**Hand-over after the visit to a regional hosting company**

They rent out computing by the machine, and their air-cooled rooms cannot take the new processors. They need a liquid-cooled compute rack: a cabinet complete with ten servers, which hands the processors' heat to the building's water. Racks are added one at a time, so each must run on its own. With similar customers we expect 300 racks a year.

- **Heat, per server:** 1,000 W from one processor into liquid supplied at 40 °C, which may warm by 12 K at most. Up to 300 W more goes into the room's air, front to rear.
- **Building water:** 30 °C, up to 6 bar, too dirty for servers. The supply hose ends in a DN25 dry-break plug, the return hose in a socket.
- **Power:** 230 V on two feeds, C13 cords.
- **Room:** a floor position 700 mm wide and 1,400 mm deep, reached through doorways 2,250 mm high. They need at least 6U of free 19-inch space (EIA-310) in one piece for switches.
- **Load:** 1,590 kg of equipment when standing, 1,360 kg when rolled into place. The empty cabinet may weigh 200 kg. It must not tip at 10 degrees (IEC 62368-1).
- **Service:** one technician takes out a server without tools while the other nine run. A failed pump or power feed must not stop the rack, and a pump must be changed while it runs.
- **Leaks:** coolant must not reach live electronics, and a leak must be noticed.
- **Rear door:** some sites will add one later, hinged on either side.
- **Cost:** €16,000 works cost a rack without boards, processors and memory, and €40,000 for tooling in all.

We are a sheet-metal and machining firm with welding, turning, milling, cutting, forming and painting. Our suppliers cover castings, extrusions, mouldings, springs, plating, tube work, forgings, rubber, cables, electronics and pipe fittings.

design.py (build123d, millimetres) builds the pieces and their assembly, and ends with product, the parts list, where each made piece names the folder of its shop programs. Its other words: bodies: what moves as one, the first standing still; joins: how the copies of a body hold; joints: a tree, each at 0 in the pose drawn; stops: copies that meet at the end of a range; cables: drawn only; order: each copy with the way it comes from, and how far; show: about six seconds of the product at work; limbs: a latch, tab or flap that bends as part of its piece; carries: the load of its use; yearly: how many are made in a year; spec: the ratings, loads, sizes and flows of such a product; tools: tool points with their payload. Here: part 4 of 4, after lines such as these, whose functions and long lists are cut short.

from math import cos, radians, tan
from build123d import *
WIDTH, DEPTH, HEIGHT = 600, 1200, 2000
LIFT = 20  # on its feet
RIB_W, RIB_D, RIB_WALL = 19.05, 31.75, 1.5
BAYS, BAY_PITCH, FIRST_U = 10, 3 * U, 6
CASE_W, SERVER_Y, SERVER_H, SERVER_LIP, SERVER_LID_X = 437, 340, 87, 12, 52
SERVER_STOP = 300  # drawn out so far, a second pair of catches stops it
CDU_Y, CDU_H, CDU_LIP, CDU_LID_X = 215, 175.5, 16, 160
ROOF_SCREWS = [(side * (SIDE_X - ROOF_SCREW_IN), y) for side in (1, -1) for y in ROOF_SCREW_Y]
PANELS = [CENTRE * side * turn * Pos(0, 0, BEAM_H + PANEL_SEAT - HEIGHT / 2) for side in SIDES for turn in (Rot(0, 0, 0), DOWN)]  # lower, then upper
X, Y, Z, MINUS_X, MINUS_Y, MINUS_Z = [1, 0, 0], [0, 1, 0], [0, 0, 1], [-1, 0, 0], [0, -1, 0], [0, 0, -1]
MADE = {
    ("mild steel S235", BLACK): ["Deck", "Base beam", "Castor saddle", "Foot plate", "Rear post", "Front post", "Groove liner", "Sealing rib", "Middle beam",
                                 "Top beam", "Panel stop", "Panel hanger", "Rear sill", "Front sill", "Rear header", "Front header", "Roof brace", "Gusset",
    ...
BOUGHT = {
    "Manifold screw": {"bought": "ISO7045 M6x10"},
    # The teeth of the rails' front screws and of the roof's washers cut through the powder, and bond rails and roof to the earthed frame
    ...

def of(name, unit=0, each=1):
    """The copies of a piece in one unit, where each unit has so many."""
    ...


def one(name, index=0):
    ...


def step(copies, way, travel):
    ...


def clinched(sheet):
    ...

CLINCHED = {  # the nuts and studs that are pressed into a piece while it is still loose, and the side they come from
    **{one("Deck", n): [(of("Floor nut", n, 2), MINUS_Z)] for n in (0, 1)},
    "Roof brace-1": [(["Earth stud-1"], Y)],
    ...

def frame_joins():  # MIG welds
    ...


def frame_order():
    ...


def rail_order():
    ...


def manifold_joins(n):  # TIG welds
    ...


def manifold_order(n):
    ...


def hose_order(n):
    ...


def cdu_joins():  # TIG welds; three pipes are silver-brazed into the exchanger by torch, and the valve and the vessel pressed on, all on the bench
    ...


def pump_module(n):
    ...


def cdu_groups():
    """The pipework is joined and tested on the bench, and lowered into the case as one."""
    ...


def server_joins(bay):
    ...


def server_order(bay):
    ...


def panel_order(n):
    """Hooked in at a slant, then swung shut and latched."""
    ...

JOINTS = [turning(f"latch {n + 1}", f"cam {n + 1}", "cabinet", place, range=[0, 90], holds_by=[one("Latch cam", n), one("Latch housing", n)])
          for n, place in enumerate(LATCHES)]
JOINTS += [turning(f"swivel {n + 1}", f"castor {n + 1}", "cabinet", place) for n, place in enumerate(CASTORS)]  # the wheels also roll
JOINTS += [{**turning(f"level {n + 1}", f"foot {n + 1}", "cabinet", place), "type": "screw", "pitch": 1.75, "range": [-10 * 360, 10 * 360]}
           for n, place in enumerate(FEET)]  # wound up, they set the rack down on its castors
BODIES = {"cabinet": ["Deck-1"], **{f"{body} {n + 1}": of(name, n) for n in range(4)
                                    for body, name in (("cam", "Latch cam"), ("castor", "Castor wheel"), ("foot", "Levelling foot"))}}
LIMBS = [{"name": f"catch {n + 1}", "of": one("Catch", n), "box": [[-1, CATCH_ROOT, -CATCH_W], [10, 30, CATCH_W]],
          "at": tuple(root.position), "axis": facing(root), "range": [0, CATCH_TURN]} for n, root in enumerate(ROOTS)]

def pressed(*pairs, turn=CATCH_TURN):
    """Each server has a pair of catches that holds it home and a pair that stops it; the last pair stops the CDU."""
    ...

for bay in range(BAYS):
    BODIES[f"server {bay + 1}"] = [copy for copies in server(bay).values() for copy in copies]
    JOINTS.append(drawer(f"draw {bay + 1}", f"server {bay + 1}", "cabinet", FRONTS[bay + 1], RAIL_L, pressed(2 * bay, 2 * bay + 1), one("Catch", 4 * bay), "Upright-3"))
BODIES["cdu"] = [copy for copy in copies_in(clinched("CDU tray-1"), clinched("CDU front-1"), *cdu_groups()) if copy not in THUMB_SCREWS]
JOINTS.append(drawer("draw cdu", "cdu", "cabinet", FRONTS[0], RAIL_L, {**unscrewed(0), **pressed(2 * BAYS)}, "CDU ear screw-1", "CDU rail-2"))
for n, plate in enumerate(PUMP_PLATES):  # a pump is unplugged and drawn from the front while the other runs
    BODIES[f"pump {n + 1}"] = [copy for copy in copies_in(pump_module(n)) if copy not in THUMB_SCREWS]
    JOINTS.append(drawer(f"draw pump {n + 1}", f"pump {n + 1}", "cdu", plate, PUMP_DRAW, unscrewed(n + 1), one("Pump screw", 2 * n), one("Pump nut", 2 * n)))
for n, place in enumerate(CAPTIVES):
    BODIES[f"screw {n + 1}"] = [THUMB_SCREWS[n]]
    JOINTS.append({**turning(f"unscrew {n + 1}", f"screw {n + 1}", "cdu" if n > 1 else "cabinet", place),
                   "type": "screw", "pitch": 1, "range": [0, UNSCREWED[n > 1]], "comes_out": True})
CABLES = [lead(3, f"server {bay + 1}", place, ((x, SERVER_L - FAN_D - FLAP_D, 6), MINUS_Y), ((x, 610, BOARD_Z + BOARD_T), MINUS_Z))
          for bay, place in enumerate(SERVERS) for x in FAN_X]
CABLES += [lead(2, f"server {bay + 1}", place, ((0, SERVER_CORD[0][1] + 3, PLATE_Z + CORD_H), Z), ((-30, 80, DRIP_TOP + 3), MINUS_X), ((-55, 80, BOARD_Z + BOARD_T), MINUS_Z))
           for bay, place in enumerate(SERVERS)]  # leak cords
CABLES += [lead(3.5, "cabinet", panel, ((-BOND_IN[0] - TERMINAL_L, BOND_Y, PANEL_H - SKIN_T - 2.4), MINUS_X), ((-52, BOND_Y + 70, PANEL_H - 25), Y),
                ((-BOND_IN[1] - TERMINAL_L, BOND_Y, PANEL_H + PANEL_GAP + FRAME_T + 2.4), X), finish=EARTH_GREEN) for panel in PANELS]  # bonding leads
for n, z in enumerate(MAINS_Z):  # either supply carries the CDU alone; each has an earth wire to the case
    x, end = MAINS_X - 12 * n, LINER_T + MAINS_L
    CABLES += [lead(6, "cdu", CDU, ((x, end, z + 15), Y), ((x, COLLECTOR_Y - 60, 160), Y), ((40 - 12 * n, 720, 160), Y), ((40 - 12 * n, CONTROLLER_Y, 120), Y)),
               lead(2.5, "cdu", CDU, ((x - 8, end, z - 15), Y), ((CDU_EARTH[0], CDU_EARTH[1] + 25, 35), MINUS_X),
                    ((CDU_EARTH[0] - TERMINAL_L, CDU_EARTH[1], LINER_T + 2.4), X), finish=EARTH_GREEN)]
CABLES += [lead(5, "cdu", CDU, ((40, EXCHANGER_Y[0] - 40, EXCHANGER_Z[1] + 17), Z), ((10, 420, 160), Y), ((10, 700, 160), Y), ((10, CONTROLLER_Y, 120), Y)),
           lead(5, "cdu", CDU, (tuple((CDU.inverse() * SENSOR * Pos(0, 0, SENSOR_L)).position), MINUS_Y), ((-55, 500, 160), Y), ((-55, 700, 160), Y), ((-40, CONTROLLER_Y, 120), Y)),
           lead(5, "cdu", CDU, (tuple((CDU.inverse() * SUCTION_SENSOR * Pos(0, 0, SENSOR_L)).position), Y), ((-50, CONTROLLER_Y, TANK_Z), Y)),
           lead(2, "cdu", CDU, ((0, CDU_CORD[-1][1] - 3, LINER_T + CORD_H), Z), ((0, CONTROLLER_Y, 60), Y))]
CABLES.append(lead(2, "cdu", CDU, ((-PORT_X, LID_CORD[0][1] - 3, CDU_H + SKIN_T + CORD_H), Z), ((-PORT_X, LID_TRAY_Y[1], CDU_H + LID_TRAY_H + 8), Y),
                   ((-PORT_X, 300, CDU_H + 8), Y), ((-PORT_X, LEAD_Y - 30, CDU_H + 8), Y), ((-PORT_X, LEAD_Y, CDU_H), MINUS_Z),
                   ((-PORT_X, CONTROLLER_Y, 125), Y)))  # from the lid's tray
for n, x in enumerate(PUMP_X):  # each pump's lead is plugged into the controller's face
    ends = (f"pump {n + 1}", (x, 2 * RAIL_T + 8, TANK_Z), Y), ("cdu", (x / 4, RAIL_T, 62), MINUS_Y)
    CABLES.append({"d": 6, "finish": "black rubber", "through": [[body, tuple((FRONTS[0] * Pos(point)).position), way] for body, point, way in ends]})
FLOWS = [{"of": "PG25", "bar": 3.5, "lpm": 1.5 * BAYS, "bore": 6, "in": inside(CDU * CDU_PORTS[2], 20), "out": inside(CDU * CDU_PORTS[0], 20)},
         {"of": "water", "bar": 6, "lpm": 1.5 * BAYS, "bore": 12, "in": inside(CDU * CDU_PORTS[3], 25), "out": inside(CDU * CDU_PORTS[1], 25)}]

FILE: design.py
product = {
    "name": "Liquid-cooled compute rack",
    "yearly": 300,
    "pieces": {**{name: {"folder": name.lower().replace(" ", "_"), "material": material, "finish": finish}
                  for (material, finish), names in MADE.items() for name in names}, **BOUGHT},
    "bodies": BODIES,
    "joins": frame_joins() + manifold_joins(0) + manifold_joins(1) + cdu_joins() + [join for bay in range(BAYS) for join in server_joins(bay)],
    "joints": JOINTS,
    "limbs": LIMBS,
    "stops": [{"joint": f"draw {bay + 1}", "at": 0, "between": [one("Server front", bay), "Upright-3"]} for bay in range(BAYS)]
    + [{"joint": "draw cdu", "at": 0, "between": ["CDU front-1", "Upright-3"]}]
    + [{"joint": f"draw pump {n + 1}", "at": 0, "between": [one("Pump plate", n), "CDU front-1"]} for n in (0, 1)],
    "cables": CABLES,  # mains cords, the building's hoses and the relief valve's drain line come with the site
    "order": [*map(clinched, CLINCHED), *frame_order(), *[part for n in range(len(PANELS)) for part in panel_order(n)], *rail_order(),
              *manifold_order(0), *manifold_order(1), *hose_order(0), *hose_order(1), pump_module(0), pump_module(1), *cdu_groups(),
              step("@cdu", Y, DEPTH - CDU_Y + 60), *[part for bay in range(BAYS) for part in server_order(bay)],
              step([f"@server {bay}" for bay in range(BAYS)], Y, DEPTH - SERVER_Y + 70),
              step(of("Power supply", each=2 * BAYS), MINUS_Y, 600), step("Roof-1", Z, 20),
              step(of("Roof washer", each=len(ROOF_SCREWS)), Z, 20), step(of("Roof screw", each=len(ROOF_SCREWS)), Z, 20)],
    "show": [{"move": pressed(2 * BAYS - 2), "seconds": 0.5}, {"move": {f"draw {BAYS}": SERVER_STOP}, "seconds": 1.5}, {"move": pressed(2 * BAYS - 1), "seconds": 0.5},
             {"move": {f"draw {BAYS}": 450}, "seconds": 1}, {"move": {f"draw {BAYS}": 0}, "seconds": 2},
             {"move": pressed(2 * BAYS - 2, 2 * BAYS - 1, turn=0), "seconds": 0.5}],
    "carries": [{"on": of("Upright", each=4), "newtons": 15600}],
    "spec": {
        "size": [WIDTH + 4, DEPTH + RIB_D, LIFT + HEIGHT + 5], "rated_kg": 1590, "volts": 230, "watts": 1300 * BAYS + 320,
        "mates": [["Upright-3", "rack 19 posts"], ["Rail-1", "rack 19 rail"], ["Server front-1", "rack 19 2U"], ["CDU front-1", "rack 19 4U"],
                  ["Power supply-1", "CRPS"], ["Network ports-1", "RJ45 jack"], ["Server plug-1", "UQD04 plug"],
                  ["Server socket-1", "UQD04 socket"], ["CDU supply-1", "C14"], ["Fan-1", "fan 80"]],
        "swap": {"pull": Y, "grip": "Handle-1", "release": "catch 1", "tools": False},
        "air": {"in": Y, "watts": 300 * BAYS, "rise": 15},
        "loop": {"of": "PG25", "lpm": 1.5 * BAYS, "bar": 3.5, "inlet": 40},
        "flows": FLOWS,
    },
}
product["pieces"]["Catch"]["flexible"] = True
